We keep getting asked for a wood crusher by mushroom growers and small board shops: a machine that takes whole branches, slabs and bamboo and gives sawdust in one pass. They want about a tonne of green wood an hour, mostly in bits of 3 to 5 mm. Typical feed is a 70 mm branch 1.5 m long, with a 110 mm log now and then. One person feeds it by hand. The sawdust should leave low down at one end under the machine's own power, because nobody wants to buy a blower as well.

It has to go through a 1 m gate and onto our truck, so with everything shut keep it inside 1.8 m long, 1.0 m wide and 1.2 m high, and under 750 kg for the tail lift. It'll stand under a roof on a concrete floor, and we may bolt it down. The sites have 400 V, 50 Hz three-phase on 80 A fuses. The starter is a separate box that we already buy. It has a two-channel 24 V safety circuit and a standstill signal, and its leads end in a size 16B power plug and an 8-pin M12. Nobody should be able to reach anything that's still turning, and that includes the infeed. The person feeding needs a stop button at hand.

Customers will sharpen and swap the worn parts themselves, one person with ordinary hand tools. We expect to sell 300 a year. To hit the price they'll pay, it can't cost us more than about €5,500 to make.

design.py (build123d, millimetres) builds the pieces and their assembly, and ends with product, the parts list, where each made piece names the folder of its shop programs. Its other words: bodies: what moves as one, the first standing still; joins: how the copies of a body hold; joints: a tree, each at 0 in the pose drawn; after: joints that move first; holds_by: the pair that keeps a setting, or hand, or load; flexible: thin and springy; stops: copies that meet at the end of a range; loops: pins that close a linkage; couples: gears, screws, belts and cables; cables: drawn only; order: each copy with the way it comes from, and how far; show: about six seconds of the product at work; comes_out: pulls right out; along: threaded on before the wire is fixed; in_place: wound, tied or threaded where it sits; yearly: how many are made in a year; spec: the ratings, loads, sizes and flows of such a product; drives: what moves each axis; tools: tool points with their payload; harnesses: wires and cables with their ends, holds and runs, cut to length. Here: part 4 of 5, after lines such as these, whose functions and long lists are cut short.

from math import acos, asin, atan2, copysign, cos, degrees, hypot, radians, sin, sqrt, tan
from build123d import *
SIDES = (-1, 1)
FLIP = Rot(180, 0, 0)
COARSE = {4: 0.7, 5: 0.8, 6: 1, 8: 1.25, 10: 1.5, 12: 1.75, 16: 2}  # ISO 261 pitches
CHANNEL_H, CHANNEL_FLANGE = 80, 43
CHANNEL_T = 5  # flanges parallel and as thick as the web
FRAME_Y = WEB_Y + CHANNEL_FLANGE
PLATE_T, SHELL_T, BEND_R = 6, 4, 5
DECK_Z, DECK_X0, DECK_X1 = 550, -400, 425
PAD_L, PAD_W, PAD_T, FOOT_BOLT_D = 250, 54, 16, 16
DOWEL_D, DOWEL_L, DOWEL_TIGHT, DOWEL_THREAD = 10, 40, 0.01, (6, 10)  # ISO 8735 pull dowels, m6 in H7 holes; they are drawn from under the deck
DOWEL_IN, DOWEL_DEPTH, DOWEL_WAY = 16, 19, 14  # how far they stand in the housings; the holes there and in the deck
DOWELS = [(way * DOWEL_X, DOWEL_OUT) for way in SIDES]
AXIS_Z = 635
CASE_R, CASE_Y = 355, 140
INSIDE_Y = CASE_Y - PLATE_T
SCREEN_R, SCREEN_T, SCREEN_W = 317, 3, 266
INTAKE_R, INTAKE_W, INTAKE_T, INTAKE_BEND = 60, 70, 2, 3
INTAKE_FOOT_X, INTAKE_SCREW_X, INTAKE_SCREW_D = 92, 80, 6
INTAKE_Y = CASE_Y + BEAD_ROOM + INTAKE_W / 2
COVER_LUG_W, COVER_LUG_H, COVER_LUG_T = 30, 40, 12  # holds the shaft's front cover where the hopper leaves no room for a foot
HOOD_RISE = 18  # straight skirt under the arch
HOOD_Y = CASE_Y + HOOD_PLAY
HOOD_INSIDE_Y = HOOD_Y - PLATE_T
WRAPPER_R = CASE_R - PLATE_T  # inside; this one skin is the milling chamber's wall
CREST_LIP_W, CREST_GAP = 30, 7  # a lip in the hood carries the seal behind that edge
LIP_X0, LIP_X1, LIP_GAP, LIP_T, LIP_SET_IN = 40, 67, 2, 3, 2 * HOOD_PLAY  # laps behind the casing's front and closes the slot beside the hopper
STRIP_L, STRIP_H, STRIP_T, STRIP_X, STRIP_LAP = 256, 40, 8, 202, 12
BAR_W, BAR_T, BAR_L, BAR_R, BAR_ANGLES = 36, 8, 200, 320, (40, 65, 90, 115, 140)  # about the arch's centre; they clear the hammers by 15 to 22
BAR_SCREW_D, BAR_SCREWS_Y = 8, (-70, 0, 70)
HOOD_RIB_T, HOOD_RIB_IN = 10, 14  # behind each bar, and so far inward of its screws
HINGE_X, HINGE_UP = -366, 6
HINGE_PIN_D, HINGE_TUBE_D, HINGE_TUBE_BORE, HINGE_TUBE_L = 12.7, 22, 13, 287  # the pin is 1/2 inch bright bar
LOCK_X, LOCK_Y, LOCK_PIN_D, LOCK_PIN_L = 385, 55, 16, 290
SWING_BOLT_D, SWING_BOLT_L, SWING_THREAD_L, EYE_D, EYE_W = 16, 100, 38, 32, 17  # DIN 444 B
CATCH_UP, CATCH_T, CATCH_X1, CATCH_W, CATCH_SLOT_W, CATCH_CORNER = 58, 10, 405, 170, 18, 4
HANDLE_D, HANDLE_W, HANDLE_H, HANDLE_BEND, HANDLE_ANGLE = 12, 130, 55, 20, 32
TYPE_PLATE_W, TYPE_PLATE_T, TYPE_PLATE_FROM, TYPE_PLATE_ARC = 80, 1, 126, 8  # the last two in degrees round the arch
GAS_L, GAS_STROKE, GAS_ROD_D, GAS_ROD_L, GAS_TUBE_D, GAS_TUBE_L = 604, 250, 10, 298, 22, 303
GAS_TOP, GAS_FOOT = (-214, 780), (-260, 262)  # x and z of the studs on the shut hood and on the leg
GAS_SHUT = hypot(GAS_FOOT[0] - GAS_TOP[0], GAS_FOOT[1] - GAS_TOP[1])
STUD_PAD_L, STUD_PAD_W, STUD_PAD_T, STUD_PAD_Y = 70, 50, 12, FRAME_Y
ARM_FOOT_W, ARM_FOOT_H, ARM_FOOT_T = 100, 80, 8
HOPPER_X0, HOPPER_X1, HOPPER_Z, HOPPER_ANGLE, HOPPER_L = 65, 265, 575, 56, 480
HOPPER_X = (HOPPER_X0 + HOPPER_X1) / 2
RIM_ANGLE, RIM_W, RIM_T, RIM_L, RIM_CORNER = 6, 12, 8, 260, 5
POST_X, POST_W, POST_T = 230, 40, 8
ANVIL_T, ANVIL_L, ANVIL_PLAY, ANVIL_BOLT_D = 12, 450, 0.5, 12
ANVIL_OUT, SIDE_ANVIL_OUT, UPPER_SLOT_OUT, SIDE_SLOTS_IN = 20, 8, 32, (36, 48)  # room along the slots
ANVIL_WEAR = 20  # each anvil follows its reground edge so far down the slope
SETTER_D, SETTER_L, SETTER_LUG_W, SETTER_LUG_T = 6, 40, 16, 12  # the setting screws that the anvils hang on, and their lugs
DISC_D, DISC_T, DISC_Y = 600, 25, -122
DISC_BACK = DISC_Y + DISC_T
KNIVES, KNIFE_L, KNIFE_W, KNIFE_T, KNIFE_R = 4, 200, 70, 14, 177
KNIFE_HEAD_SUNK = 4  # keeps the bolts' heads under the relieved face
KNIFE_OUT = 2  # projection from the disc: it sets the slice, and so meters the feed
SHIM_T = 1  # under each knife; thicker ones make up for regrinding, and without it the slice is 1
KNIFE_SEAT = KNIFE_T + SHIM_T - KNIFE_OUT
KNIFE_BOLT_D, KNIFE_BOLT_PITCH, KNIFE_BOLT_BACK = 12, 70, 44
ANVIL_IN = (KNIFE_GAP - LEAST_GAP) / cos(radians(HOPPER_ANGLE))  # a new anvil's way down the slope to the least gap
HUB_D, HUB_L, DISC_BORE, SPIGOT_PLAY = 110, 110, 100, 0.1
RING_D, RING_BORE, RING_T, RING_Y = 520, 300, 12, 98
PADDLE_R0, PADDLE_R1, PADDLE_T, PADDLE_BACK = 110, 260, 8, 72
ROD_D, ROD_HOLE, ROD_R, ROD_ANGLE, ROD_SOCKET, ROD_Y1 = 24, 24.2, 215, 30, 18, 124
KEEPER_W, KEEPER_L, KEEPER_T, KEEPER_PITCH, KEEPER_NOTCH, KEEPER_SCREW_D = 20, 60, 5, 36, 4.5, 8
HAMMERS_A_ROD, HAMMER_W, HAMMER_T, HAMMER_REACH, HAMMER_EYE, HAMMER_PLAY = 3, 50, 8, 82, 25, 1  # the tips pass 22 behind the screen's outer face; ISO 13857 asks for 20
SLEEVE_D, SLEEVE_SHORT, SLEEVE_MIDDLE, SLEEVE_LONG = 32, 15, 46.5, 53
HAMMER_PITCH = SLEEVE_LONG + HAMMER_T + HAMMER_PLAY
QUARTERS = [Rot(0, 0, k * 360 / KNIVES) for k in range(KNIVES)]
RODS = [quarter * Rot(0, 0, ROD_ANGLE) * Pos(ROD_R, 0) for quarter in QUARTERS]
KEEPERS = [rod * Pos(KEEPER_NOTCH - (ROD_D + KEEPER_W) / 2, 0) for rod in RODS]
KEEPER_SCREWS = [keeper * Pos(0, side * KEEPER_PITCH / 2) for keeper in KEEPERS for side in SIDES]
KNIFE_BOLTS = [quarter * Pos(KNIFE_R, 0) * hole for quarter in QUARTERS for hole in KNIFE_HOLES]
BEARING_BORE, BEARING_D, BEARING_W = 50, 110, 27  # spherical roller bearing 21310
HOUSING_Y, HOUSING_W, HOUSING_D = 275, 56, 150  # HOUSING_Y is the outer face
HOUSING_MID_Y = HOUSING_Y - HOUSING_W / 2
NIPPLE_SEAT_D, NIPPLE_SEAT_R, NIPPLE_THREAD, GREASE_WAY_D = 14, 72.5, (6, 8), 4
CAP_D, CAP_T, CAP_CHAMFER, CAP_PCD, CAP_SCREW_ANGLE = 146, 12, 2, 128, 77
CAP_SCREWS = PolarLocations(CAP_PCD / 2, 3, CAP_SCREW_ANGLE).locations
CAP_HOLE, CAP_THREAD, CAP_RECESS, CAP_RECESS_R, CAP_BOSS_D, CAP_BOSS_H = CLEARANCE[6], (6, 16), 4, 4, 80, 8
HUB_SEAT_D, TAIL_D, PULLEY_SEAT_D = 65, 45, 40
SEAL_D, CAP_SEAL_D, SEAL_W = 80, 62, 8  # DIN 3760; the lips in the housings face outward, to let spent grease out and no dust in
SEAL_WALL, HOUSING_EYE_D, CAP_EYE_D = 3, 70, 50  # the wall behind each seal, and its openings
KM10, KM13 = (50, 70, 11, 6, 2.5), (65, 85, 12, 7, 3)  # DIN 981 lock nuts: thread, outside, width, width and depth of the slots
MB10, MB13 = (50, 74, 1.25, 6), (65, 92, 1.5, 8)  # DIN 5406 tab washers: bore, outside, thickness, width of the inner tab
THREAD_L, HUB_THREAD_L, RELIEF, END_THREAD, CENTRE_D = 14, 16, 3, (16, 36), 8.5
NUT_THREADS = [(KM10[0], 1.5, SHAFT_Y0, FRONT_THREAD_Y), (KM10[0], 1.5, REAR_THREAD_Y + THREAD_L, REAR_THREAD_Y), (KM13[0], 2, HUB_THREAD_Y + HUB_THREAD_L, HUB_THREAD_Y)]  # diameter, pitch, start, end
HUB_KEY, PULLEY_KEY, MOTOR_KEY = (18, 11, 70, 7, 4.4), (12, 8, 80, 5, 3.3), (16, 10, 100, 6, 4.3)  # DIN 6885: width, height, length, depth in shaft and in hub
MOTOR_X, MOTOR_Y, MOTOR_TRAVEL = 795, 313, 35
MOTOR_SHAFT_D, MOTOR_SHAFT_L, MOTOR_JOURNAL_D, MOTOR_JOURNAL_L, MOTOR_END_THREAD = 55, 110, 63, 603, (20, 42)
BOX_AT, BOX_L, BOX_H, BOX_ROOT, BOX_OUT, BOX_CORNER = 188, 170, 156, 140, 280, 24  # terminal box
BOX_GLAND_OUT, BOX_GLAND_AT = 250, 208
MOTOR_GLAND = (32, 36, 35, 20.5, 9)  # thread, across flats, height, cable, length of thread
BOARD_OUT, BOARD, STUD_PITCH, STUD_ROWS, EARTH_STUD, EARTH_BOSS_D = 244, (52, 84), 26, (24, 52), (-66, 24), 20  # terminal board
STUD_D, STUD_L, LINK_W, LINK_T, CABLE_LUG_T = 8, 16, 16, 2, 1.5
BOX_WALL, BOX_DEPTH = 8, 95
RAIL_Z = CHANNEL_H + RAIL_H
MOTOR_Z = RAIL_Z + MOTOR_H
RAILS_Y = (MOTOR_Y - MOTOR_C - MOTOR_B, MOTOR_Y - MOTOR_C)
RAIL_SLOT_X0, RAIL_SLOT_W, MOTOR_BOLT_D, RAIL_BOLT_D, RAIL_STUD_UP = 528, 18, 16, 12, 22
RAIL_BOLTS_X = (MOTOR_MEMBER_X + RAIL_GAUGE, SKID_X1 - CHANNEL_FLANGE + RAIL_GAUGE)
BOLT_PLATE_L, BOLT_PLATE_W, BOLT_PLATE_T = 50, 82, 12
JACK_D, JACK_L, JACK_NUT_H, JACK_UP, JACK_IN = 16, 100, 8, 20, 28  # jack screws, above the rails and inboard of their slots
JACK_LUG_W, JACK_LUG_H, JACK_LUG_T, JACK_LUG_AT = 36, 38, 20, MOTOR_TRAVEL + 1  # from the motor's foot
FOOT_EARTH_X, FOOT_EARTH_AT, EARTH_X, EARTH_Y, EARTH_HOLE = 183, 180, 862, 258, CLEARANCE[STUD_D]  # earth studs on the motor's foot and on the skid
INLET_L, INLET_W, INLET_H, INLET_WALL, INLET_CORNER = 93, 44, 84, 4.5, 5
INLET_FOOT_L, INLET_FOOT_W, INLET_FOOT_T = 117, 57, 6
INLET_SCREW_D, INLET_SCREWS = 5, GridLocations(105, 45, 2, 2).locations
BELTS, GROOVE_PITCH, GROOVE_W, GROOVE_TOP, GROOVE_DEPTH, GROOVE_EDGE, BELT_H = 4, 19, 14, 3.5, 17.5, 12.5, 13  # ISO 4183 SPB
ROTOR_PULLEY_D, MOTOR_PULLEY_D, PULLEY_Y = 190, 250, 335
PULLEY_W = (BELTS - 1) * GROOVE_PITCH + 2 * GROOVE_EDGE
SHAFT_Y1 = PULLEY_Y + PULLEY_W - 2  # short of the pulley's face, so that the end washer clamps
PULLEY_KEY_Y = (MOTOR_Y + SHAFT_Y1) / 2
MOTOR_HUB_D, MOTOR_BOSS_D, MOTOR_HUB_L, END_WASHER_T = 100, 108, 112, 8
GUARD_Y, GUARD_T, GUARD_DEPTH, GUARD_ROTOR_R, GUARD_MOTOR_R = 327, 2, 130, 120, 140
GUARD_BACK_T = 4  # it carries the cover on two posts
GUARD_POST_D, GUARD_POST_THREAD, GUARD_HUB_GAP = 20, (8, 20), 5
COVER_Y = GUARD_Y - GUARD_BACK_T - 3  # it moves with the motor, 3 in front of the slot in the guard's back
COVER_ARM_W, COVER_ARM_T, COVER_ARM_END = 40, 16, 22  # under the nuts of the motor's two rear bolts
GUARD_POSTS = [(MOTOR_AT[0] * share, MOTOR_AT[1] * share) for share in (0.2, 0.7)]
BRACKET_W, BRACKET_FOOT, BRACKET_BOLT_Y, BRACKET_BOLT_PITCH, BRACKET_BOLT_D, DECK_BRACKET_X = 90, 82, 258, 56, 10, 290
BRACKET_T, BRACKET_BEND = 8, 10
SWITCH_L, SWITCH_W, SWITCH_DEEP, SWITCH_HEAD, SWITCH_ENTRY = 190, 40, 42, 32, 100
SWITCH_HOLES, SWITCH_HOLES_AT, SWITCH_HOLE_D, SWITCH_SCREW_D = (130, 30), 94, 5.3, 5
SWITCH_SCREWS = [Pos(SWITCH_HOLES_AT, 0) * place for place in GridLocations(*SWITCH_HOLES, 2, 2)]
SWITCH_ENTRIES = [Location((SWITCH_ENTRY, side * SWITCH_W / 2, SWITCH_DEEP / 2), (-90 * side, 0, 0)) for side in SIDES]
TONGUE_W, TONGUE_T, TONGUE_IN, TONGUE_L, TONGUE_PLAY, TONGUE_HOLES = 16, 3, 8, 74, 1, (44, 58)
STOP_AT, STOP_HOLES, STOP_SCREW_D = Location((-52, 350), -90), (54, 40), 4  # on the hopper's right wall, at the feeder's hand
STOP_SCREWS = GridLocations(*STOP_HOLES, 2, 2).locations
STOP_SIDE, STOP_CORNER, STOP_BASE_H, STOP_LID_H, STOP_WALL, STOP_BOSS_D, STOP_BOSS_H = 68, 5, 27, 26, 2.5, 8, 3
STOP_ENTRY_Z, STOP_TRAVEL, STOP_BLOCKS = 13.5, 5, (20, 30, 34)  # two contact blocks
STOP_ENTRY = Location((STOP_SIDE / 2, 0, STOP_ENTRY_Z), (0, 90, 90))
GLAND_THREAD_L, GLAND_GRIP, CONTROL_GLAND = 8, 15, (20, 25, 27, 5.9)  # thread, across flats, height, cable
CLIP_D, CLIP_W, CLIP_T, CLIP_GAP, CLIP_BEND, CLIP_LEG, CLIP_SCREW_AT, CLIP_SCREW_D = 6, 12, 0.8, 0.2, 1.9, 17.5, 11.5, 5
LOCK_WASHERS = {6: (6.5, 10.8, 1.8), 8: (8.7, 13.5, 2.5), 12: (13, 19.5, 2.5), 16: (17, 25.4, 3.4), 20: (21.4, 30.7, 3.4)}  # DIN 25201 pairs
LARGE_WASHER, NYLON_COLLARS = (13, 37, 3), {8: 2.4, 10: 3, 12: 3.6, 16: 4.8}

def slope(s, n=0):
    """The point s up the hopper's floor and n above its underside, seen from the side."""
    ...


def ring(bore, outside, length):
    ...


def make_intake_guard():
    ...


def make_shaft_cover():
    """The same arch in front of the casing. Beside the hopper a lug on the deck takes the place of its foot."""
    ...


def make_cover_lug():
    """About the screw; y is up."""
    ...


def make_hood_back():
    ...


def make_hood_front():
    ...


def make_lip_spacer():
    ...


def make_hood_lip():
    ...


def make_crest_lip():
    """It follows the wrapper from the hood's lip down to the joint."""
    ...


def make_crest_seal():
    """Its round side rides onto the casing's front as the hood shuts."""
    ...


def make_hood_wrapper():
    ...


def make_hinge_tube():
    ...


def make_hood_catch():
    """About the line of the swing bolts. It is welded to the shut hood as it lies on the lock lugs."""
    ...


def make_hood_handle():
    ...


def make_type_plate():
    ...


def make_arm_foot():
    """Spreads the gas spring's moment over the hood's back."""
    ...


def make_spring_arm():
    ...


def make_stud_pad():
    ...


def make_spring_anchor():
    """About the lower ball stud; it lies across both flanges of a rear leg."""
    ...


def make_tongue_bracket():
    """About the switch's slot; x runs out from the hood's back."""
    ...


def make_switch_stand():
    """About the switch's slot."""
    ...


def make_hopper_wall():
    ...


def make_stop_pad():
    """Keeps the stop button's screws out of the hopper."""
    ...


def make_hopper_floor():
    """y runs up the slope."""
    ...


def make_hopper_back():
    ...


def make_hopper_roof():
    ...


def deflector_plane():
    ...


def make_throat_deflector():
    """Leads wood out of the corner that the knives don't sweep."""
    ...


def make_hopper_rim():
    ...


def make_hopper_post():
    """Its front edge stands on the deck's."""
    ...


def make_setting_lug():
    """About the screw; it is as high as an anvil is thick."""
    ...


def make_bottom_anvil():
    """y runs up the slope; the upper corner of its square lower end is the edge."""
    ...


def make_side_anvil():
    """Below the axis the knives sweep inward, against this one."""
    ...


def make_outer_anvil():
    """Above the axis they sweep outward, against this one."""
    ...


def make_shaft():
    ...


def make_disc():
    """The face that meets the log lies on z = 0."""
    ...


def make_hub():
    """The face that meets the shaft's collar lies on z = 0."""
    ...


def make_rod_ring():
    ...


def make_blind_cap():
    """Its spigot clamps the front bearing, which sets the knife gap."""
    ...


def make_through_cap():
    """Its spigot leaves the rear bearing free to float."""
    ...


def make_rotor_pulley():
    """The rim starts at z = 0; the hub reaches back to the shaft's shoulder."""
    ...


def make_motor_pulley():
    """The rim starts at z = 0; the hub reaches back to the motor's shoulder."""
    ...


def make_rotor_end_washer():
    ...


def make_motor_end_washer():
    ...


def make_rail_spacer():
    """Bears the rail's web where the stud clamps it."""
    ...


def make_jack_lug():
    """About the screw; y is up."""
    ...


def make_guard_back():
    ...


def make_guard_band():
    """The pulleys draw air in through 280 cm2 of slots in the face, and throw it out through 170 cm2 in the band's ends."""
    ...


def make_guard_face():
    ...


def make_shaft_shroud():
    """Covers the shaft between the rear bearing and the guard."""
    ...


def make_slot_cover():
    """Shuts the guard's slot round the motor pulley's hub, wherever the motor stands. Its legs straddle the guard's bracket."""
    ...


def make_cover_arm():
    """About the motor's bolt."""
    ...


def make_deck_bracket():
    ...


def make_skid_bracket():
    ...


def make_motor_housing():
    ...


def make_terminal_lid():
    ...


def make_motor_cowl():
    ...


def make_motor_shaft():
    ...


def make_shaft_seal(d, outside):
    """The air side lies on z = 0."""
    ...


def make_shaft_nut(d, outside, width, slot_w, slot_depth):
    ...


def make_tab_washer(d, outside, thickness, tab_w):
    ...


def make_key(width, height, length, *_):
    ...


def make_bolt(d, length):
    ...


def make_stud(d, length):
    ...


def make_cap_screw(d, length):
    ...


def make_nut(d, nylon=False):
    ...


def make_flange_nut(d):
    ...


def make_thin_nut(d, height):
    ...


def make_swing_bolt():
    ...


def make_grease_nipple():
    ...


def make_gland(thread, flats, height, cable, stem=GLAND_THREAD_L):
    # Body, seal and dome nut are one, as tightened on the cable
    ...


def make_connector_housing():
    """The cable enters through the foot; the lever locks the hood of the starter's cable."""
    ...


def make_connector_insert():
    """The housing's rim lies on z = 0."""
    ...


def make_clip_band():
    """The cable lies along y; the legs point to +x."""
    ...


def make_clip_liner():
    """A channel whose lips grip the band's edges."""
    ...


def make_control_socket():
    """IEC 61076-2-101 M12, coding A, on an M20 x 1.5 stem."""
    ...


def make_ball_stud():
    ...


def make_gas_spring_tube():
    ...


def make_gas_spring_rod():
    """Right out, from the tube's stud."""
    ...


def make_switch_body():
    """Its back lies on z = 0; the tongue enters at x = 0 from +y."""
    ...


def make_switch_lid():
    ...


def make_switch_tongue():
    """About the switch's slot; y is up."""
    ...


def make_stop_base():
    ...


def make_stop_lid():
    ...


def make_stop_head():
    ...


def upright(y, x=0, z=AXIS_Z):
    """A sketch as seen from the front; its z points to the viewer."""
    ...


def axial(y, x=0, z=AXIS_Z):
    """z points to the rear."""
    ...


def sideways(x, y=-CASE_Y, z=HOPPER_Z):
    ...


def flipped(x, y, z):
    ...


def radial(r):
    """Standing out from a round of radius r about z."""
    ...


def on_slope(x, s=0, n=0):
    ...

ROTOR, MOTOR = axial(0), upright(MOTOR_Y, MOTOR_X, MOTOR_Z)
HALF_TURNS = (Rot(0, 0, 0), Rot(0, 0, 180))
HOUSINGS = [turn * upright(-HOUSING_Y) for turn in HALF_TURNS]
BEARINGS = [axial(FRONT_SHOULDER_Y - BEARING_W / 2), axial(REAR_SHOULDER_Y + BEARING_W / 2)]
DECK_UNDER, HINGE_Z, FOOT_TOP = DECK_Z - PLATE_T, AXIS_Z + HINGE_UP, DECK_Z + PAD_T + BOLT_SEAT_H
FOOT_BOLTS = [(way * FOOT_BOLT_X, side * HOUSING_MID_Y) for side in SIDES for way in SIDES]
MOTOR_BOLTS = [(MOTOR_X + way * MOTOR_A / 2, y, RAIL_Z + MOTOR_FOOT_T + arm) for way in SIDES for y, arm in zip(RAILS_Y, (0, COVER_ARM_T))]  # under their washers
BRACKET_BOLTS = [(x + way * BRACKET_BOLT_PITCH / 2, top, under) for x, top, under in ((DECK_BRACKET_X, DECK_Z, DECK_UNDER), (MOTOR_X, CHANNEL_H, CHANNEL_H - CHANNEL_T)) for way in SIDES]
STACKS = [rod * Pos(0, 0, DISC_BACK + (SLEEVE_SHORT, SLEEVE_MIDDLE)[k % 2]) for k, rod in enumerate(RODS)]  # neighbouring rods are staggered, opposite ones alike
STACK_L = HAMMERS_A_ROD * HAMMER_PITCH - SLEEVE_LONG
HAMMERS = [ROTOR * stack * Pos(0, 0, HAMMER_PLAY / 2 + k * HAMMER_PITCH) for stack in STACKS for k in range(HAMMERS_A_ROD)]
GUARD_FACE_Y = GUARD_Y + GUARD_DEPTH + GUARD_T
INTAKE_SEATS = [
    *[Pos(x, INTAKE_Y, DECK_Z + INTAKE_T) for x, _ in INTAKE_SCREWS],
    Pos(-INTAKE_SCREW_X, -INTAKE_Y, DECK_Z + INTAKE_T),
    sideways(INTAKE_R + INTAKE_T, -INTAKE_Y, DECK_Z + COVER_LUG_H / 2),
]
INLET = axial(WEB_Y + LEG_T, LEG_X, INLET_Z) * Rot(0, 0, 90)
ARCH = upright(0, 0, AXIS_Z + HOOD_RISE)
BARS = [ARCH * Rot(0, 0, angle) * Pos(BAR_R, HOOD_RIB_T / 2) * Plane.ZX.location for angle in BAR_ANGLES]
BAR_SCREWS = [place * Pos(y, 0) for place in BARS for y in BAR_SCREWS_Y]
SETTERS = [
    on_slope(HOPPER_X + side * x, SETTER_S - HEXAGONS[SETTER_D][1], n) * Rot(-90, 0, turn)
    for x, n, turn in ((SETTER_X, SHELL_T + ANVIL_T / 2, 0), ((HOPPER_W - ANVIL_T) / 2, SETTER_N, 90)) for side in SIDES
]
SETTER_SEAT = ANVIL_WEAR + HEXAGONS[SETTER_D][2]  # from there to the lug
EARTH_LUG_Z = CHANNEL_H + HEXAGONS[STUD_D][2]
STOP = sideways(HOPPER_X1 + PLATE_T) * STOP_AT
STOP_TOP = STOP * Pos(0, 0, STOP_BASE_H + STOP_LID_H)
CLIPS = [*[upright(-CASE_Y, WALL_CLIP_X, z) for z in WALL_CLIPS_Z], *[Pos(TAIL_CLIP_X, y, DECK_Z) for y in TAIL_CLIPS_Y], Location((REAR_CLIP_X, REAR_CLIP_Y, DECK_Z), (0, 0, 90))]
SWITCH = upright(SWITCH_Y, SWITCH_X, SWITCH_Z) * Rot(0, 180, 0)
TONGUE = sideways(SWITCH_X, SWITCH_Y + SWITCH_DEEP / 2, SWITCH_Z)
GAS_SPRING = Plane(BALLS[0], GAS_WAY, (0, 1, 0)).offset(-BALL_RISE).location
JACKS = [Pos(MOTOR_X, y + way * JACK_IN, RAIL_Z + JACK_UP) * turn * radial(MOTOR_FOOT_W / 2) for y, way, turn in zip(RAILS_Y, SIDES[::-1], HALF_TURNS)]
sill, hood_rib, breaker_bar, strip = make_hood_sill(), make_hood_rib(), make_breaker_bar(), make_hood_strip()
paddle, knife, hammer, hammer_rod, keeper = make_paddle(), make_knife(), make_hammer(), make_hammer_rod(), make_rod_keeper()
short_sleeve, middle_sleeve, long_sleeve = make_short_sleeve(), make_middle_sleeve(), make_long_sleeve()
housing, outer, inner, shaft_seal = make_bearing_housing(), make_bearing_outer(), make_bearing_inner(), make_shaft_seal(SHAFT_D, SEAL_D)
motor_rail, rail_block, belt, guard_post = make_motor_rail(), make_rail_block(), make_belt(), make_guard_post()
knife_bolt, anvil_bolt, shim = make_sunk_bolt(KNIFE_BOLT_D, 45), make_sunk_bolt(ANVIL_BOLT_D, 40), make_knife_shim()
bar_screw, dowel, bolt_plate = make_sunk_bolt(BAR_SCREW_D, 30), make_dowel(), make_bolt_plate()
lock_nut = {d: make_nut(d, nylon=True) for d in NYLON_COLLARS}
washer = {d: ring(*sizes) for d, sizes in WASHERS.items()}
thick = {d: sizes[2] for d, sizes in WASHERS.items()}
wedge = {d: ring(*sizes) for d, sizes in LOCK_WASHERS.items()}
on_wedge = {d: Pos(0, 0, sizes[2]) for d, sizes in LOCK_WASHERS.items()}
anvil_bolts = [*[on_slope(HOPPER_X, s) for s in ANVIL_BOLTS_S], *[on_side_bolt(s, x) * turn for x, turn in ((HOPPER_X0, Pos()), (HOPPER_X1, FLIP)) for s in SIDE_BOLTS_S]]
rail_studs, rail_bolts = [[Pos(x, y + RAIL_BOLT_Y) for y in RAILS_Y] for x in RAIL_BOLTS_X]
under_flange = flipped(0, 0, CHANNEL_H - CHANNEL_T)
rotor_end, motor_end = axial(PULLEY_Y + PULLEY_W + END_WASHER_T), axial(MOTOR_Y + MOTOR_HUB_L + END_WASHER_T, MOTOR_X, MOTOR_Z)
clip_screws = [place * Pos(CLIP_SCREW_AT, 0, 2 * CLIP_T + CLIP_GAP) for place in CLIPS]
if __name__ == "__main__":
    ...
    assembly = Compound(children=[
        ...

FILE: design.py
        *[Pos(LOCK_X, side * LOCK_Y, AXIS_Z) * make_swing_bolt() for side in SIDES],  # Swing bolt
        *[Pos(LOCK_X, side * LOCK_Y, AXIS_Z + CATCH_UP + CATCH_T) * make_flange_nut(SWING_BOLT_D) for side in SIDES],  # Hood nut
        upright(PLATE_T - HOOD_Y) * make_hood_front(),  # Hood front-1
        upright(LIP_SET_IN - HOOD_INSIDE_Y) * make_lip_spacer(),  # Lip spacer-1
        upright(LIP_SET_IN + LIP_T - HOOD_INSIDE_Y) * make_hood_lip(),  # Hood lip-1
        upright(HOOD_Y) * make_hood_back(),  # Hood back-1
        upright(0) * make_hood_wrapper(),  # Hood wrapper-1
        upright(CREST_GAP + SHELL_T - INSIDE_Y) * make_crest_lip(),  # Crest lip-1
        upright(CREST_GAP - INSIDE_Y) * make_crest_seal(),  # Crest seal-1
        *[Pos(way * (WRAPPER_R + SCREEN_R) / 2, 0, AXIS_Z) * sill for way in SIDES],  # Hood sill
        *[place * Pos(0, 0, -HOOD_RIB_T) * hood_rib for place in BARS],  # Hood rib
        *[place * breaker_bar for place in BARS],  # Breaker bar
        *[place * Pos(0, 0, BAR_T) * bar_screw for place in BAR_SCREWS],  # Bar screw
        *[place * flipped(0, 0, -HOOD_RIB_T) * lock_nut[BAR_SCREW_D] for place in BAR_SCREWS],  # Bar nut
        *[HALF_TURNS[k] * upright(-HOOD_Y, way * STRIP_X, AXIS_Z + STRIP_H / 2 - STRIP_LAP) * strip for k, way in ((0, -1), (1, 1), (1, -1))],  # Hood strip
        axial(-HINGE_TUBE_L / 2, HINGE_X, HINGE_Z) * make_hinge_tube(),  # Hinge tube-1
        Pos(LOCK_X, 0, AXIS_Z + CATCH_UP) * make_hood_catch(),  # Hood catch-1
        ARCH * Rot(0, 0, HANDLE_ANGLE) * radial(CASE_R) * make_hood_handle(),  # Hood handle-1
        ARCH * Rot(0, 0, TYPE_PLATE_FROM) * make_type_plate(),  # Type plate-1
        TONGUE * Pos(0, 0, -TONGUE_T / 2 - PLATE_T) * make_tongue_bracket(),  # Tongue bracket-1
        TONGUE * make_switch_tongue(),  # Switch tongue-1
        *[TONGUE * Pos(0, up, TONGUE_T / 2) * make_cap_screw(SWITCH_SCREW_D, 16) for up in TONGUE_HOLES],  # Tongue screw
        axial(HOOD_Y, *GAS_TOP) * make_arm_foot(),  # Arm foot-1
        axial(HOOD_Y + ARM_FOOT_T, *GAS_TOP) * make_spring_arm(),  # Spring arm-1
        axial(STUD_PAD_Y, *GAS_TOP) * Rot(0, 0, 90) * make_stud_pad(),  # Stud pad-1
        axial(STUD_PAD_Y, *GAS_FOOT) * make_spring_anchor(),  # Spring anchor-1
        *[axial(STUD_PAD_Y + STUD_PAD_T, *end) * make_ball_stud() for end in (GAS_TOP, GAS_FOOT)],  # Ball stud
        GAS_SPRING * make_gas_spring_tube(),  # Gas spring tube-1
        GAS_SPRING * Pos(GAS_SHUT - GAS_L, 0) * make_gas_spring_rod(),  # Gas spring rod-1
        *[sideways(x) * make_hopper_wall() for x in (HOPPER_X0, HOPPER_X1 - SHELL_T)],  # Hopper wall
        STOP * Pos(0, 0, -PLATE_T) * make_stop_pad(),  # Stop pad-1
        on_slope(HOPPER_X) * make_hopper_floor(),  # Hopper floor-1
        sideways(HOPPER_X) * make_hopper_back(),  # Hopper back-1
        sideways(HOPPER_X) * make_hopper_roof(),  # Hopper roof-1
        deflector_plane().location * make_throat_deflector(),  # Throat deflector-1
        on_slope(HOPPER_X, HOPPER_L) * Rot(-HOPPER_ANGLE - RIM_ANGLE, 0, 0) * Pos(0, RIM_W - SHELL_T - RIM_L / 2) * make_hopper_rim(),  # Hopper rim-1

        sideways(POST_X, -FRAME_Y, DECK_Z) * make_hopper_post(),  # Hopper post-1
        *[place * Pos(0, 0, -SETTER_SEAT - SETTER_LUG_T) * make_setting_lug() for place in SETTERS],  # Setting lug
        *[place * make_bolt(SETTER_D, SETTER_L) for place in SETTERS],  # Setting screw
        *[place * Pos(0, 0, -SETTER_SEAT) * make_nut(SETTER_D) for place in SETTERS],  # Setting nut
        on_slope(HOPPER_X, 0, SHELL_T) * make_bottom_anvil(),  # Bottom anvil-1
        sideways(HOPPER_X0 + SHELL_T) * make_side_anvil(),  # Side anvil-1
        sideways(HOPPER_X1 - SHELL_T) * make_outer_anvil(),  # Outer anvil-1
        *[place * Pos(0, 0, SHELL_T + ANVIL_T) * anvil_bolt for place in anvil_bolts],  # Anvil bolt
        *[place * FLIP * ring(*LARGE_WASHER) for place in anvil_bolts],  # Anvil washer
        *[place * flipped(0, 0, -LARGE_WASHER[2]) * washer[ANVIL_BOLT_D] for place in anvil_bolts],  # Anvil nut washer
        *[place * flipped(0, 0, -LARGE_WASHER[2] - thick[ANVIL_BOLT_D]) * lock_nut[ANVIL_BOLT_D] for place in anvil_bolts],  # Anvil nut
        ROTOR * make_shaft(),  # Shaft-1
        axial(DISC_Y) * make_disc(),  # Disc-1
        axial(DISC_Y) * make_hub(),  # Hub-1
        *[ROTOR * quarter * upright(-PADDLE_BACK, (PADDLE_R0 + PADDLE_R1) / 2, (DISC_BACK + RING_Y) / 2) * paddle for quarter in QUARTERS],  # Paddle
        axial(RING_Y) * make_rod_ring(),  # Rod ring-1
        axial(DISC_Y + HUB_L / 2, HUB_SEAT_D / 2 - HUB_KEY[3]) * Rot(0, 90, 0) * make_key(*HUB_KEY),  # Hub key-1
        axial(DISC_Y + HUB_L) * make_tab_washer(*MB13),  # Hub tab washer-1
        axial(DISC_Y + HUB_L + MB13[2]) * make_shaft_nut(*KM13),  # Hub nut-1
        *[axial(DISC_Y + KNIFE_SEAT - SHIM_T) * quarter * Pos(KNIFE_R, 0) * shim for quarter in QUARTERS],  # Knife shim
        *[axial(DISC_Y - KNIFE_OUT) * quarter * Pos(KNIFE_R, 0) * knife for quarter in QUARTERS],  # Knife
        *[axial(DISC_Y - KNIFE_OUT + KNIFE_HEAD_SUNK) * place * FLIP * knife_bolt for place in KNIFE_BOLTS],  # Knife bolt
        *[axial(DISC_BACK) * place * washer[KNIFE_BOLT_D] for place in KNIFE_BOLTS],  # Knife washer
        *[axial(DISC_BACK + thick[KNIFE_BOLT_D]) * place * lock_nut[KNIFE_BOLT_D] for place in KNIFE_BOLTS],  # Knife nut
        *[ROTOR * rod * hammer_rod for rod in RODS],  # Hammer rod
        *[axial(RING_Y + RING_T) * place * keeper for place in KEEPERS],  # Rod keeper
        *[axial(RING_Y + RING_T + KEEPER_T) * place * wedge[KEEPER_SCREW_D] for place in KEEPER_SCREWS],  # Keeper washer
        *[axial(RING_Y + RING_T + KEEPER_T) * place * on_wedge[KEEPER_SCREW_D] * make_bolt(KEEPER_SCREW_D, 20) for place in KEEPER_SCREWS],  # Keeper screw
        *[place * hammer for place in HAMMERS],  # Hammer
        *[ROTOR * stack * Pos(0, 0, (-SLEEVE_SHORT, STACK_L)[k % 2]) * short_sleeve for k, stack in enumerate(STACKS)],  # Short sleeve
        *[ROTOR * stack * Pos(0, 0, (STACK_L, -SLEEVE_MIDDLE)[k % 2]) * middle_sleeve for k, stack in enumerate(STACKS)],  # Middle sleeve
        *[ROTOR * stack * Pos(0, 0, k * HAMMER_PITCH - SLEEVE_LONG) * long_sleeve for stack in STACKS for k in range(1, HAMMERS_A_ROD)],  # Long sleeve
        *[place * housing for place in HOUSINGS],  # Bearing housing
        *[place * outer for place in BEARINGS],  # Bearing outer
        *[place * inner for place in BEARINGS],  # Bearing inner
        *[place * turn * Pos(0, 0, BEARING_W / 2) * make_tab_washer(*MB10) for place, turn in zip(BEARINGS, (FLIP, Pos()))],  # Bearing tab washer
        *[place * turn * Pos(0, 0, BEARING_W / 2 + MB10[2]) * make_shaft_nut(*KM10) for place, turn in zip(BEARINGS, (FLIP, Pos()))],  # Bearing nut
        *[place * flipped(0, 0, SEAL_WALL + SEAL_W - HOUSING_W) * shaft_seal for place in HOUSINGS],  # Shaft seal
        HOUSINGS[0] * make_blind_cap(),  # Blind cap-1
        HOUSINGS[1] * make_through_cap(),  # Through cap-1
        HOUSINGS[1] * flipped(0, 0, CAP_T + CAP_BOSS_H - SEAL_WALL) * make_shaft_seal(TAIL_D, CAP_SEAL_D),  # Cap seal-1
        *[place * screw * Pos(0, 0, CAP_T) * wedge[CAP_THREAD[0]] for place in HOUSINGS for screw in CAP_SCREWS],  # Cap washer
        *[place * screw * Pos(0, 0, CAP_T) * on_wedge[CAP_THREAD[0]] * make_bolt(CAP_THREAD[0], 25) for place in HOUSINGS for screw in CAP_SCREWS],  # Cap screw
        *[Pos(0, side * HOUSING_MID_Y, AXIS_Z + NIPPLE_SEAT_R) * make_grease_nipple() for side in SIDES],  # Grease nipple
        *[Pos(x, y, FOOT_TOP) * wedge[FOOT_BOLT_D] for x, y in FOOT_BOLTS],  # Housing washer
        *[Pos(x, y, FOOT_TOP) * on_wedge[FOOT_BOLT_D] * make_bolt(FOOT_BOLT_D, 45) for x, y in FOOT_BOLTS],  # Housing bolt
        *[Pos(x, side * (HOUSING_MID_Y + out), DECK_Z + PAD_T + DOWEL_IN - DOWEL_L) * dowel for side in SIDES for x, out in DOWELS],  # Housing dowel
        upright(INTAKE_Y) * make_intake_guard(),  # Intake guard-1
        upright(-INTAKE_Y) * make_shaft_cover(),  # Shaft cover-1
        sideways(INTAKE_R - COVER_LUG_T, -INTAKE_Y, DECK_Z + COVER_LUG_H / 2) * make_cover_lug(),  # Cover lug-1
        *[place * wedge[INTAKE_SCREW_D] for place in INTAKE_SEATS],  # Intake washer
        *[place * on_wedge[INTAKE_SCREW_D] * make_bolt(INTAKE_SCREW_D, 12) for place in INTAKE_SEATS],  # Intake screw
        *[Pos(0, y, RAIL_Z) * motor_rail for y in RAILS_Y],  # Motor rail
        *[Pos(RAIL_BOLTS_X[1], y, CHANNEL_H) * rail_block for y in RAILS_Y],  # Rail block
        *[place * Pos(0, 0, CHANNEL_H) * make_rail_spacer() for place in rail_studs],  # Rail spacer
        *[place * Pos(0, 0, JACK_LUG_AT) * make_jack_lug() for place in JACKS],  # Jack lug
        *[place * Pos(0, 0, JACK_L) * make_bolt(JACK_D, JACK_L) for place in JACKS],  # Jack screw
        *[place * Pos(0, 0, JACK_LUG_AT + JACK_LUG_T) * make_thin_nut(JACK_D, JACK_NUT_H) for place in JACKS],  # Jack nut
        *[place * Pos(0, 0, RAIL_Z + RAIL_STUD_UP) * make_stud(RAIL_BOLT_D, 95) for place in rail_studs],  # Rail stud
        *[place * face * Pos(0, 0, thick[RAIL_BOLT_D]) * lock_nut[RAIL_BOLT_D] for face in (Pos(0, 0, RAIL_Z), under_flange) for place in rail_studs],  # Rail nut
        *[place * Pos(0, 0, RAIL_Z) * washer[RAIL_BOLT_D] for place in rail_studs],  # Rail washer
        *[place * under_flange * washer[RAIL_BOLT_D] for place in rail_studs],  # Rail washer
        *[place * under_flange * wedge[RAIL_BOLT_D] for place in rail_bolts],  # Rail bolt washer
        *[place * under_flange * on_wedge[RAIL_BOLT_D] * make_bolt(RAIL_BOLT_D, 20) for place in rail_bolts],  # Rail bolt
        MOTOR * make_motor_housing(),  # Motor housing-1
        MOTOR * make_motor_cowl(),  # Motor cowl-1
        MOTOR * make_terminal_lid(),  # Terminal lid-1
        MOTOR * make_motor_shaft(),  # Motor shaft-1
        upright(COVER_Y, MOTOR_X, MOTOR_Z) * make_slot_cover(),  # Slot cover-1
        *[Pos(x, y, z - COVER_ARM_T) * make_cover_arm() for x, y, z in MOTOR_BOLTS[1::2]],  # Cover arm
        axial(MOTOR_Y + MOTOR_SHAFT_L / 2, MOTOR_X + MOTOR_SHAFT_D / 2 - MOTOR_KEY[3], MOTOR_Z) * Rot(0, 90, 0) * make_key(*MOTOR_KEY),  # Motor key-1
        flipped(MOTOR_X - BOX_GLAND_OUT, MOTOR_Y - BOX_GLAND_AT, MOTOR_Z - BOX_H / 2) * make_gland(*MOTOR_GLAND),  # Motor gland-1
        *[Pos(x, y, RAIL_Z - CHANNEL_T - BOLT_PLATE_T) * bolt_plate for x, y, _ in MOTOR_BOLTS],  # Bolt plate
        *[flipped(x, y, RAIL_Z - CHANNEL_T - BOLT_PLATE_T) * make_bolt(MOTOR_BOLT_D, 70) for x, y, _ in MOTOR_BOLTS[::2]],  # Front motor bolt
        *[flipped(x, y, RAIL_Z - CHANNEL_T - BOLT_PLATE_T) * make_bolt(MOTOR_BOLT_D, 90) for x, y, _ in MOTOR_BOLTS[1::2]],  # Rear motor bolt
        *[Pos(x, y, z) * washer[MOTOR_BOLT_D] for x, y, z in MOTOR_BOLTS],  # Motor washer
        *[Pos(x, y, z + thick[MOTOR_BOLT_D]) * lock_nut[MOTOR_BOLT_D] for x, y, z in MOTOR_BOLTS],  # Motor nut
        INLET * make_connector_housing(),  # Connector housing-1
        INLET * Pos(0, 0, INLET_H) * make_connector_insert(),  # Connector insert-1
        INLET * FLIP * make_gland(*MOTOR_GLAND),  # Motor gland-2
        *[INLET * screw * Pos(0, 0, INLET_FOOT_T) * make_cap_screw(INLET_SCREW_D, 12) for screw in INLET_SCREWS],  # Connector screw
        Pos(EARTH_X, EARTH_Y) * under_flange * make_bolt(STUD_D, 25),  # Earth stud-1
        *[Pos(EARTH_X, EARTH_Y, z) * make_nut(STUD_D) for z in (CHANNEL_H, EARTH_LUG_Z + CABLE_LUG_T + LOCK_WASHERS[STUD_D][2])],  # Earth nut
        Pos(EARTH_X, EARTH_Y, EARTH_LUG_Z + CABLE_LUG_T) * wedge[STUD_D],  # Earth washer-1
        axial(PULLEY_Y) * make_rotor_pulley(),  # Rotor pulley-1
        axial(PULLEY_KEY_Y, PULLEY_SEAT_D / 2 - PULLEY_KEY[3]) * Rot(0, 90, 0) * make_key(*PULLEY_KEY),  # Pulley key-1
        axial(PULLEY_Y + PULLEY_W) * make_rotor_end_washer(),  # Rotor end washer-1
        rotor_end * wedge[END_THREAD[0]],  # Rotor lock washer-1
        rotor_end * on_wedge[END_THREAD[0]] * make_bolt(END_THREAD[0], 40),  # Rotor end screw-1
        axial(PULLEY_Y, MOTOR_X, MOTOR_Z) * make_motor_pulley(),  # Motor pulley-1
        axial(MOTOR_Y + MOTOR_HUB_L, MOTOR_X, MOTOR_Z) * make_motor_end_washer(),  # Motor end washer-1
        motor_end * wedge[MOTOR_END_THREAD[0]],  # Motor lock washer-1
        motor_end * on_wedge[MOTOR_END_THREAD[0]] * make_bolt(MOTOR_END_THREAD[0], 45),  # Motor end screw-1
        *[upright(PULLEY_Y + GROOVE_EDGE + k * GROOVE_PITCH) * belt for k in range(BELTS)],  # Belt
        upright(GUARD_Y) * make_guard_back(),  # Guard back-1
        upright(GUARD_Y - GUARD_BACK_T) * make_shaft_shroud(),  # Shaft shroud-1
        upright(GUARD_Y + GUARD_DEPTH) * make_guard_band(),  # Guard band-1
        upright(GUARD_FACE_Y) * make_guard_face(),  # Guard face-1
        *[axial(GUARD_Y, x, AXIS_Z + z) * guard_post for x, z in GUARD_POSTS],  # Guard post
        *[axial(GUARD_FACE_Y, x, AXIS_Z + z) * wedge[GUARD_POST_THREAD[0]] for x, z in GUARD_POSTS],  # Guard washer
        *[axial(GUARD_FACE_Y, x, AXIS_Z + z) * on_wedge[GUARD_POST_THREAD[0]] * make_bolt(GUARD_POST_THREAD[0], 20) for x, z in GUARD_POSTS],  # Guard screw
        sideways(DECK_BRACKET_X, GUARD_Y - GUARD_BACK_T, DECK_Z) * make_deck_bracket(),  # Deck bracket-1
        sideways(MOTOR_X, GUARD_Y - GUARD_BACK_T, CHANNEL_H) * make_skid_bracket(),  # Skid bracket-1
        *[Pos(x, BRACKET_BOLT_Y, top + BRACKET_T) * washer[BRACKET_BOLT_D] for x, top, _ in BRACKET_BOLTS],  # Bracket washer
        *[Pos(x, BRACKET_BOLT_Y, top + BRACKET_T + thick[BRACKET_BOLT_D]) * make_bolt(BRACKET_BOLT_D, 30) for x, top, _ in BRACKET_BOLTS],  # Bracket bolt
        *[flipped(x, BRACKET_BOLT_Y, under) * lock_nut[BRACKET_BOLT_D] for x, _, under in BRACKET_BOLTS],  # Bracket nut
        SWITCH * Pos(0, 0, -PLATE_T) * make_switch_stand(),  # Switch stand-1
        SWITCH * make_switch_body(),  # Switch body-1
        SWITCH * Pos(SWITCH_HOLES_AT, 0, SWITCH_DEEP) * make_switch_lid(),  # Switch lid-1
        *[SWITCH * screw * Pos(0, 0, SWITCH_DEEP) * make_cap_screw(SWITCH_SCREW_D, 55) for screw in SWITCH_SCREWS],  # Switch screw
        *[SWITCH * screw * flipped(0, 0, -PLATE_T) * make_flange_nut(SWITCH_SCREW_D) for screw in SWITCH_SCREWS],  # Switch nut
        *[TONGUE * flipped(0, up, -TONGUE_T / 2 - PLATE_T) * make_flange_nut(SWITCH_SCREW_D) for up in TONGUE_HOLES],  # Switch nut
        STOP * make_stop_base(),  # Stop base-1
        STOP * Pos(0, 0, STOP_BASE_H) * make_stop_lid(),  # Stop lid-1
        STOP_TOP * Pos(0, 0, STOP_TRAVEL) * make_stop_head(),  # Stop head-1
        *[STOP * screw * Pos(0, 0, STOP_BOSS_H) * make_cap_screw(STOP_SCREW_D, 8) for screw in STOP_SCREWS],  # Stop screw
        *[place * make_gland(*CONTROL_GLAND) for place in (SWITCH * SWITCH_ENTRIES[0], STOP * STOP_ENTRY)],  # Control gland
        SWITCH * SWITCH_ENTRIES[1] * make_control_socket(),  # Control socket-1
        *[place * make_clip_band() for place in CLIPS],  # Clip band
        *[place * make_clip_liner() for place in CLIPS],  # Clip liner
        *[place * washer[CLIP_SCREW_D] for place in clip_screws],  # Clip washer
        *[place * Pos(0, 0, thick[CLIP_SCREW_D]) * make_cap_screw(CLIP_SCREW_D, 8) for place in clip_screws],  # Clip screw
    ])


def copies(piece, count, first=1):
    return [f"{piece}-{k}" for k in range(first, first + count)]


def made(material, finish, *pieces, **more):
    return {piece: {"folder": piece.lower().replace(" ", "_"), "material": material, "finish": finish, **more} for piece in pieces}


def unit(bought, material, finish, grams, *threads):
    return {"bought": bought, "material": material, "finish": finish, "grams": grams, **({"threads": list(threads)} if threads else {})}


def lock_washers(d, finish, grams, *pieces):
    name = f"wedge lock washer pair DIN25201 M{d}, " + " x ".join(map(str, LOCK_WASHERS[d]))
    return {piece: unit(name, "spring steel", finish, grams) for piece in pieces}


def thread(male, d, pitch, start, end):
    ends = [place if isinstance(place, list) else [0, 0, place] for place in (start, end)]
    return {"male": male, "d": d, "pitch": pitch, "from": ends[0], "to": ends[1]}


def gland_thread(entry):
    """M20 x 1.5, inward from the mouth of a cable entry."""
    return thread(False, CONTROL_GLAND[0], 1.5, point(entry), point(entry, z=-GLAND_THREAD_L))


def point(place, x=0, y=0, z=0):
    return list((place * Pos(x, y, z)).position)


def welds(firsts, seconds):
    """MIG seams between each of the first and each of the second."""
    return [[a, b, "weld"] for a in firsts for b in seconds]


def put(names, way=None, travel=0):
    return {"put": [names] if isinstance(names, str) else names, **({"from": list(way), "travel": travel} if way else {})}


def lead(names, *moves):
    """A way in of several straight moves (way, length), given from the place outward."""
    return {**put(names), "path": [[length * v for v in way] for way, length in moves]}


def outward(angle):
    """Away from the rotor's axis, at that angle in its way of turning."""
    return (cos(radians(angle)), 0, -sin(radians(angle)))


def rod_steps(k):
    """Sleeves and hammers are laid in from the rim, the rod is pushed through them from the rear, and its keeper is set in."""
    way = outward(ROD_ANGLE + k * 360 / KNIVES)
    ends = [f"Short sleeve-{k + 1}", f"Middle sleeve-{k + 1}"][:: -1 if k % 2 else 1]
    hammers, sleeves = copies("Hammer", HAMMERS_A_ROD, k * HAMMERS_A_ROD + 1), copies("Long sleeve", HAMMERS_A_ROD - 1, k * (HAMMERS_A_ROD - 1) + 1)
    stack = [ends[0], *[name for pair in zip(hammers, [*sleeves, ends[1]]) for name in pair]]
    return [*[put(name, way, 130) for name in stack], put(f"Hammer rod-{k + 1}", REAR, 240), lead(f"Rod keeper-{k + 1}", (way, -8), (REAR, 40))]


def bar_steps(k):
    """A breaker bar comes from inside the arch, its screws from one side of the rib, and the nuts from the other."""
    count, angle = len(BAR_SCREWS_Y), BAR_ANGLES[k]
    screws, nuts = [copies(piece, count, k * count + 1) for piece in ("Bar screw", "Bar nut")]
    return [put(f"Breaker bar-{k + 1}", outward(180 - angle), 60), *[lead(names, (outward(side * 90 - angle), 35), (outward(180 - angle), 60)) for names, side in zip((screws, nuts), SIDES)]]


def wall_anvil_steps(anvil, first_bolt, inside, outside):
    """The anvil goes down the hopper and is hung over its setting screw. Its bolts follow; washers and nuts come from outside."""
    bolts = lead(copies("Anvil bolt", 2, first_bolt), (inside, 50), (UP_SLOPE, 400))
    return [lead(anvil, (UP_SLOPE, 33), (UNDER_HOPPER, 2), (inside, 13), (UP_SLOPE, 510)), bolts, *[put(copies(piece, 2, first_bolt), outside, 30) for piece in ("Anvil washer", "Anvil nut washer", "Anvil nut")]]


def setters_in(*numbers):
    """Those setting screws turned in to the least gap, with their nuts run back as far."""
    return {f"setting {piece} {k}": way * SETTER_CLOSE for piece, way in (("nut", -1), ("screw", 1)) for k in numbers}


GREEN, RED, BLUE, GREY = "#8a9e68 paint", "#c0281e paint", "#0f4c81 paint", "dark grey paint"
STEEL = "mild steel S235"
ABOVE, BELOW, LEFT, RIGHT, FRONT, REAR = (0, 0, 1), (0, 0, -1), (-1, 0, 0), (1, 0, 0), (0, -1, 0), (0, 1, 0)
UP_SLOPE, DOWN_SLOPE, INTO_HOPPER, UNDER_HOPPER = (0, *slope(1)), (0, *slope(-1)), (0, *slope(0, 1)), (0, *slope(0, -1))
MOTOR_NAME = "IEC foot motor 200L B3, terminal box at the side, 30 kW, 1475 rpm, 400/690 V"
BEARING_NAME = "spherical roller bearing 21310, 50 x 110 x 27, 156 kN"
SWITCH_NAME = "safety door switch 40 x 190, locking 1300 N, 24 V, side entries"
GAS_NAME = "gas spring 10/22, stroke 250, length 604, 900 N, ball sockets"
STOP_NAME = "emergency stop station 68 x 68, 40 mm head, 2 NC, tapped entry"
CLIP_NAME = "P-clip 6 mm, band 12 wide, rubber-lined steel, M5"
INLET_NAME = "heavy-duty connector 16B, surface housing with lever and M32 entry in its base, 4 pins and earth, 690 V 80 A"
CASING_WALLS, HOOD_WALLS, HOPPER_WALLS = ["Casing front-1", "Casing back-1"], ["Hood front-1", "Hood back-1"], ["Hopper wall-1", "Hopper wall-2"]
FRONT_LEGS, REAR_LEGS = copies("Leg", 2, 2), ["Leg-1", "Connector leg-1"]
HAMMER_NAMES = copies("Hammer", len(HAMMERS))
HAMMER_JOINTS = [f"hammer {k}" for k in range(1, len(HAMMERS) + 1)]
SHAFT_THREADS = [*[thread(True, *sizes) for sizes in NUT_THREADS], thread(False, END_THREAD[0], COARSE[END_THREAD[0]], SHAFT_Y1, SHAFT_Y1 - END_THREAD[1])]
MOTOR_BOLT_NAMES = [f"{end} motor bolt-{k}" for k in (1, 2) for end in ("Front", "Rear")]

MOTOR_W, MOTOR_RPM, MOTOR_NM, MOTOR_AMPS, BELT_YIELD = 30000, 1475, 194, 55, 0.95
STEP_UP = MOTOR_PULLEY_D / ROTOR_PULLEY_D
ROTOR_NM = round(MOTOR_NM * BELT_YIELD / STEP_UP)
CUT_N, HAMMER_N, BELT_N = 8000, 4400, 3500  # the blow of a dull knife on a knot; 1.4 times a hammer's pull at speed, which reaches the frame if its twin is lost; the belts' pull

# Pressed down against its gas spring, the open hood meets the edge of the deck's nose; the swing bolts hang on the edge of its tail.
HOOD_REST = 134
TO_ARCH, TO_NOSE = Vector(-HINGE_X, HOOD_RISE - HINGE_UP), Vector(DECK_X0 - HINGE_X, DECK_Z - HINGE_Z)
HOOD_OPEN = round(360 - TO_ARCH.get_angle(TO_NOSE) - degrees(acos((TO_ARCH.length**2 + TO_NOSE.length**2 - CASE_R**2) / (2 * TO_ARCH.length * TO_NOSE.length))), 2)
TO_TAIL = Vector(DECK_X1 - LOCK_X, DECK_Z - AXIS_Z)
BOLT_OPEN = round(TO_TAIL.get_angle(Vector(0, 1)) - degrees(asin(SWING_BOLT_D / 2 / TO_TAIL.length)), 2)
NUT_PITCH, NUT_LOOSE = COARSE[SWING_BOLT_D], 3 * 360
NUT_OFF = (SWING_BOLT_L - CATCH_UP - CATCH_T + 1) / NUT_PITCH * 360
NUTS_LOOSE, BOLTS_OPEN = {f"hood nut {k}": NUT_LOOSE for k in (1, 2)}, {f"swing bolt {k}": BOLT_OPEN for k in (1, 2)}
JACK_TURN, JACK_OFF, JACK_NUT_BACK = [way / COARSE[JACK_D] * 360 for way in (MOTOR_TRAVEL, JACK_LUG_AT + JACK_LUG_T + JACK_NUT_H + 1, JACK_L - JACK_LUG_AT - JACK_LUG_T - JACK_NUT_H)]
JACKS_BACK = {f"jack screw {k}": -JACK_TURN for k in (1, 2)}
SETTER_NUMBERS = range(1, len(SETTERS) + 1)
SETTER_TURN, SETTER_CLOSE = [way / COARSE[SETTER_D] * 360 for way in (ANVIL_WEAR, ANVIL_IN)]
ANVILS_OUT = {"bottom anvil": ANVIL_OUT, "side anvil": SIDE_ANVIL_OUT, "outer anvil": SIDE_ANVIL_OUT}

GLAND_X, GLAND_Y, BOARD_X = MOTOR_X - BOX_GLAND_OUT, MOTOR_Y - BOX_GLAND_AT, MOTOR_X - BOARD_OUT
SUPPLY_CORES = (("L1", "brown"), ("L2", "black"), ("L3", "grey"), ("PE", "green-yellow"))
STOP_CORES = (("STOP 1 OUT", "brown"), ("STOP 2 OUT", "white"), ("STOP 1 BACK", "blue"), ("STOP 2 BACK", "black"))
SUPPLY_STUDS = [*[(k * STUD_PITCH, STUD_ROWS[0]) for k in (1, 0, -1)], EARTH_STUD]
CLIP_WAYS, CLIP_SIDES = (BELOW, BELOW, REAR, REAR, REAR, LEFT), (FRONT, FRONT, ABOVE, ABOVE, ABOVE, ABOVE)  # of the cable, and of the screws
LOOP_AMPS, SOLENOID_AMPS = 0.1, 0.35
CONTROL_LEADS = (("CH1 OUT", "white", LOOP_AMPS), ("CH2 OUT", "brown", LOOP_AMPS), ("CH1 BACK", "green", LOOP_AMPS), ("CH2 BACK", "yellow", LOOP_AMPS), ("0V", "grey", SOLENOID_AMPS), ("UNLOCK", "pink", SOLENOID_AMPS))

product = {
    "name": "Disc wood crusher with hammers and screen",
    "yearly": 300,
    "pieces": {
        **made(STEEL, GREEN, "Skid rail", "Rear skid rail", "Cross member", "Motor member", "Leg", "Connector leg", "Gusset", "Apron", "Front deck", "Rear deck", "Deck nose", "Deck tail", "Deck rib", "Bearing pad", "Switch stand"),
        **made(STEEL, GREEN, "Casing front", "Casing back", "Casing end", "Hinge lug", "Lock lug"),
        **made("structural steel S355", GREEN, "Lock pin"),
        **made(STEEL, GREEN, "Casing floor", inside=RED),
        **made("structural steel S355", GREEN, "Hood wrapper", inside=RED),
        **made(STEEL, GREEN, "Hood front", "Hood back", "Hood strip", "Hinge tube", "Hood catch", "Hood handle", "Tongue bracket", "Arm foot", "Spring arm", "Stud pad", "Spring anchor"),
        **made(STEEL, GREEN, "Hopper wall", "Hopper floor", "Hopper post", "Stop pad"),
        **made(STEEL, GREEN, "Guard back", "Guard band", "Guard face", "Guard post", "Shaft shroud", "Slot cover", "Cover arm", "Deck bracket", "Skid bracket", "Intake guard", "Shaft cover", "Cover lug"),
        **made(STEEL, RED, "Hopper rim", "Hopper back", "Hopper roof", "Throat deflector", "Setting lug", "Screen ledge", "Hood sill", "Hood rib", "Hood lip", "Lip spacer", "Crest lip"),
        **made(STEEL, GREY, "Motor rail", "Rail block", "Rail spacer", "Bolt plate", "Jack lug", "Screen", "Screen end"),
        **made(STEEL, "blackened steel", "Short sleeve", "Middle sleeve", "Long sleeve", "Rod keeper"),
        **made(STEEL, "zinc steel", "Rotor end washer", "Motor end washer"),
        **made("structural steel S355", RED, "Disc", "Hub", "Paddle", "Rod ring"),
        **made("wear steel 450 HB", RED, "Bottom anvil", "Side anvil", "Outer anvil"),
        **made("wear steel 450 HB", "blackened steel", "Hammer", "Breaker bar"),
        **made("tool steel D2", "ground steel", "Knife"),
        **made("stainless steel 304", "stainless steel", "Knife shim"),
        **made("aluminium 5052-H32", "aluminium", "Type plate"),
        **made("alloy steel 42CrMo4", "blackened steel", "Hammer rod"),
        **made("steel C45", GREEN, "Shaft", threads=SHAFT_THREADS),
        **made("steel C45", GREEN, "Hinge pin"),
        **made("cast iron", GREEN, "Bearing housing"),
        **made("cast iron", RED, "Blind cap", "Through cap"),
        **made("cast iron", GREY, "Rotor pulley", "Motor pulley"),
        "Motor housing": unit(MOTOR_NAME, "cast iron", BLUE, 166800, thread(False, 32, 1.5, [-BOX_GLAND_OUT, -BOX_H / 2, BOX_GLAND_AT], [-BOX_GLAND_OUT, BOX_WALL - BOX_H / 2, BOX_GLAND_AT])),
        "Motor cowl": unit(MOTOR_NAME, "mild steel", BLUE, 5300),
        "Terminal lid": unit(MOTOR_NAME, "cast iron", BLUE, 1850),
        "Motor shaft": unit(MOTOR_NAME, "steel C45", "steel", 71050, thread(False, 20, 2.5, -MOTOR_SHAFT_L, 40 - MOTOR_SHAFT_L)),
        "Motor gland": unit("cable gland M32 x 1.5 without locknut, cable 11 to 21 mm, nylon, IP68", "pa6", "black plastic", 32, thread(True, 32, 1.5, 0, -MOTOR_GLAND[4])),
        "Control gland": unit("cable gland M20 x 1.5 with reducing seal, cable 4 to 10 mm, nylon, IP68", "pa6", "black plastic", 13, thread(True, 20, 1.5, 0, -GLAND_THREAD_L)),
        "Control socket": unit("M12 panel connector, 8 pins, M20 x 1.5 stem, with leads, 30 V 2 A", "brass", "nickel", 38, thread(True, 20, 1.5, 0, -GLAND_THREAD_L)),
        "Connector housing": unit(INLET_NAME, "aluminium A380", "grey paint", 420, thread(False, MOTOR_GLAND[0], 1.5, 0, GLAND_THREAD_L)),
        "Connector insert": unit(INLET_NAME, "pc", "grey plastic", 130),
        "Clip band": unit(CLIP_NAME, "mild steel", "zinc steel", 4.4),
        "Clip liner": unit(CLIP_NAME, "rubber", "black rubber", 0.7),
        "Bearing outer": unit(BEARING_NAME, "bearing steel 100Cr6", "ground steel", 540),
        "Bearing inner": unit(BEARING_NAME, "bearing steel 100Cr6", "ground steel", 800),
        "Shaft seal": unit("rotary shaft seal 60 x 80 x 8, type A, nbr", "rubber", "black rubber", 39),
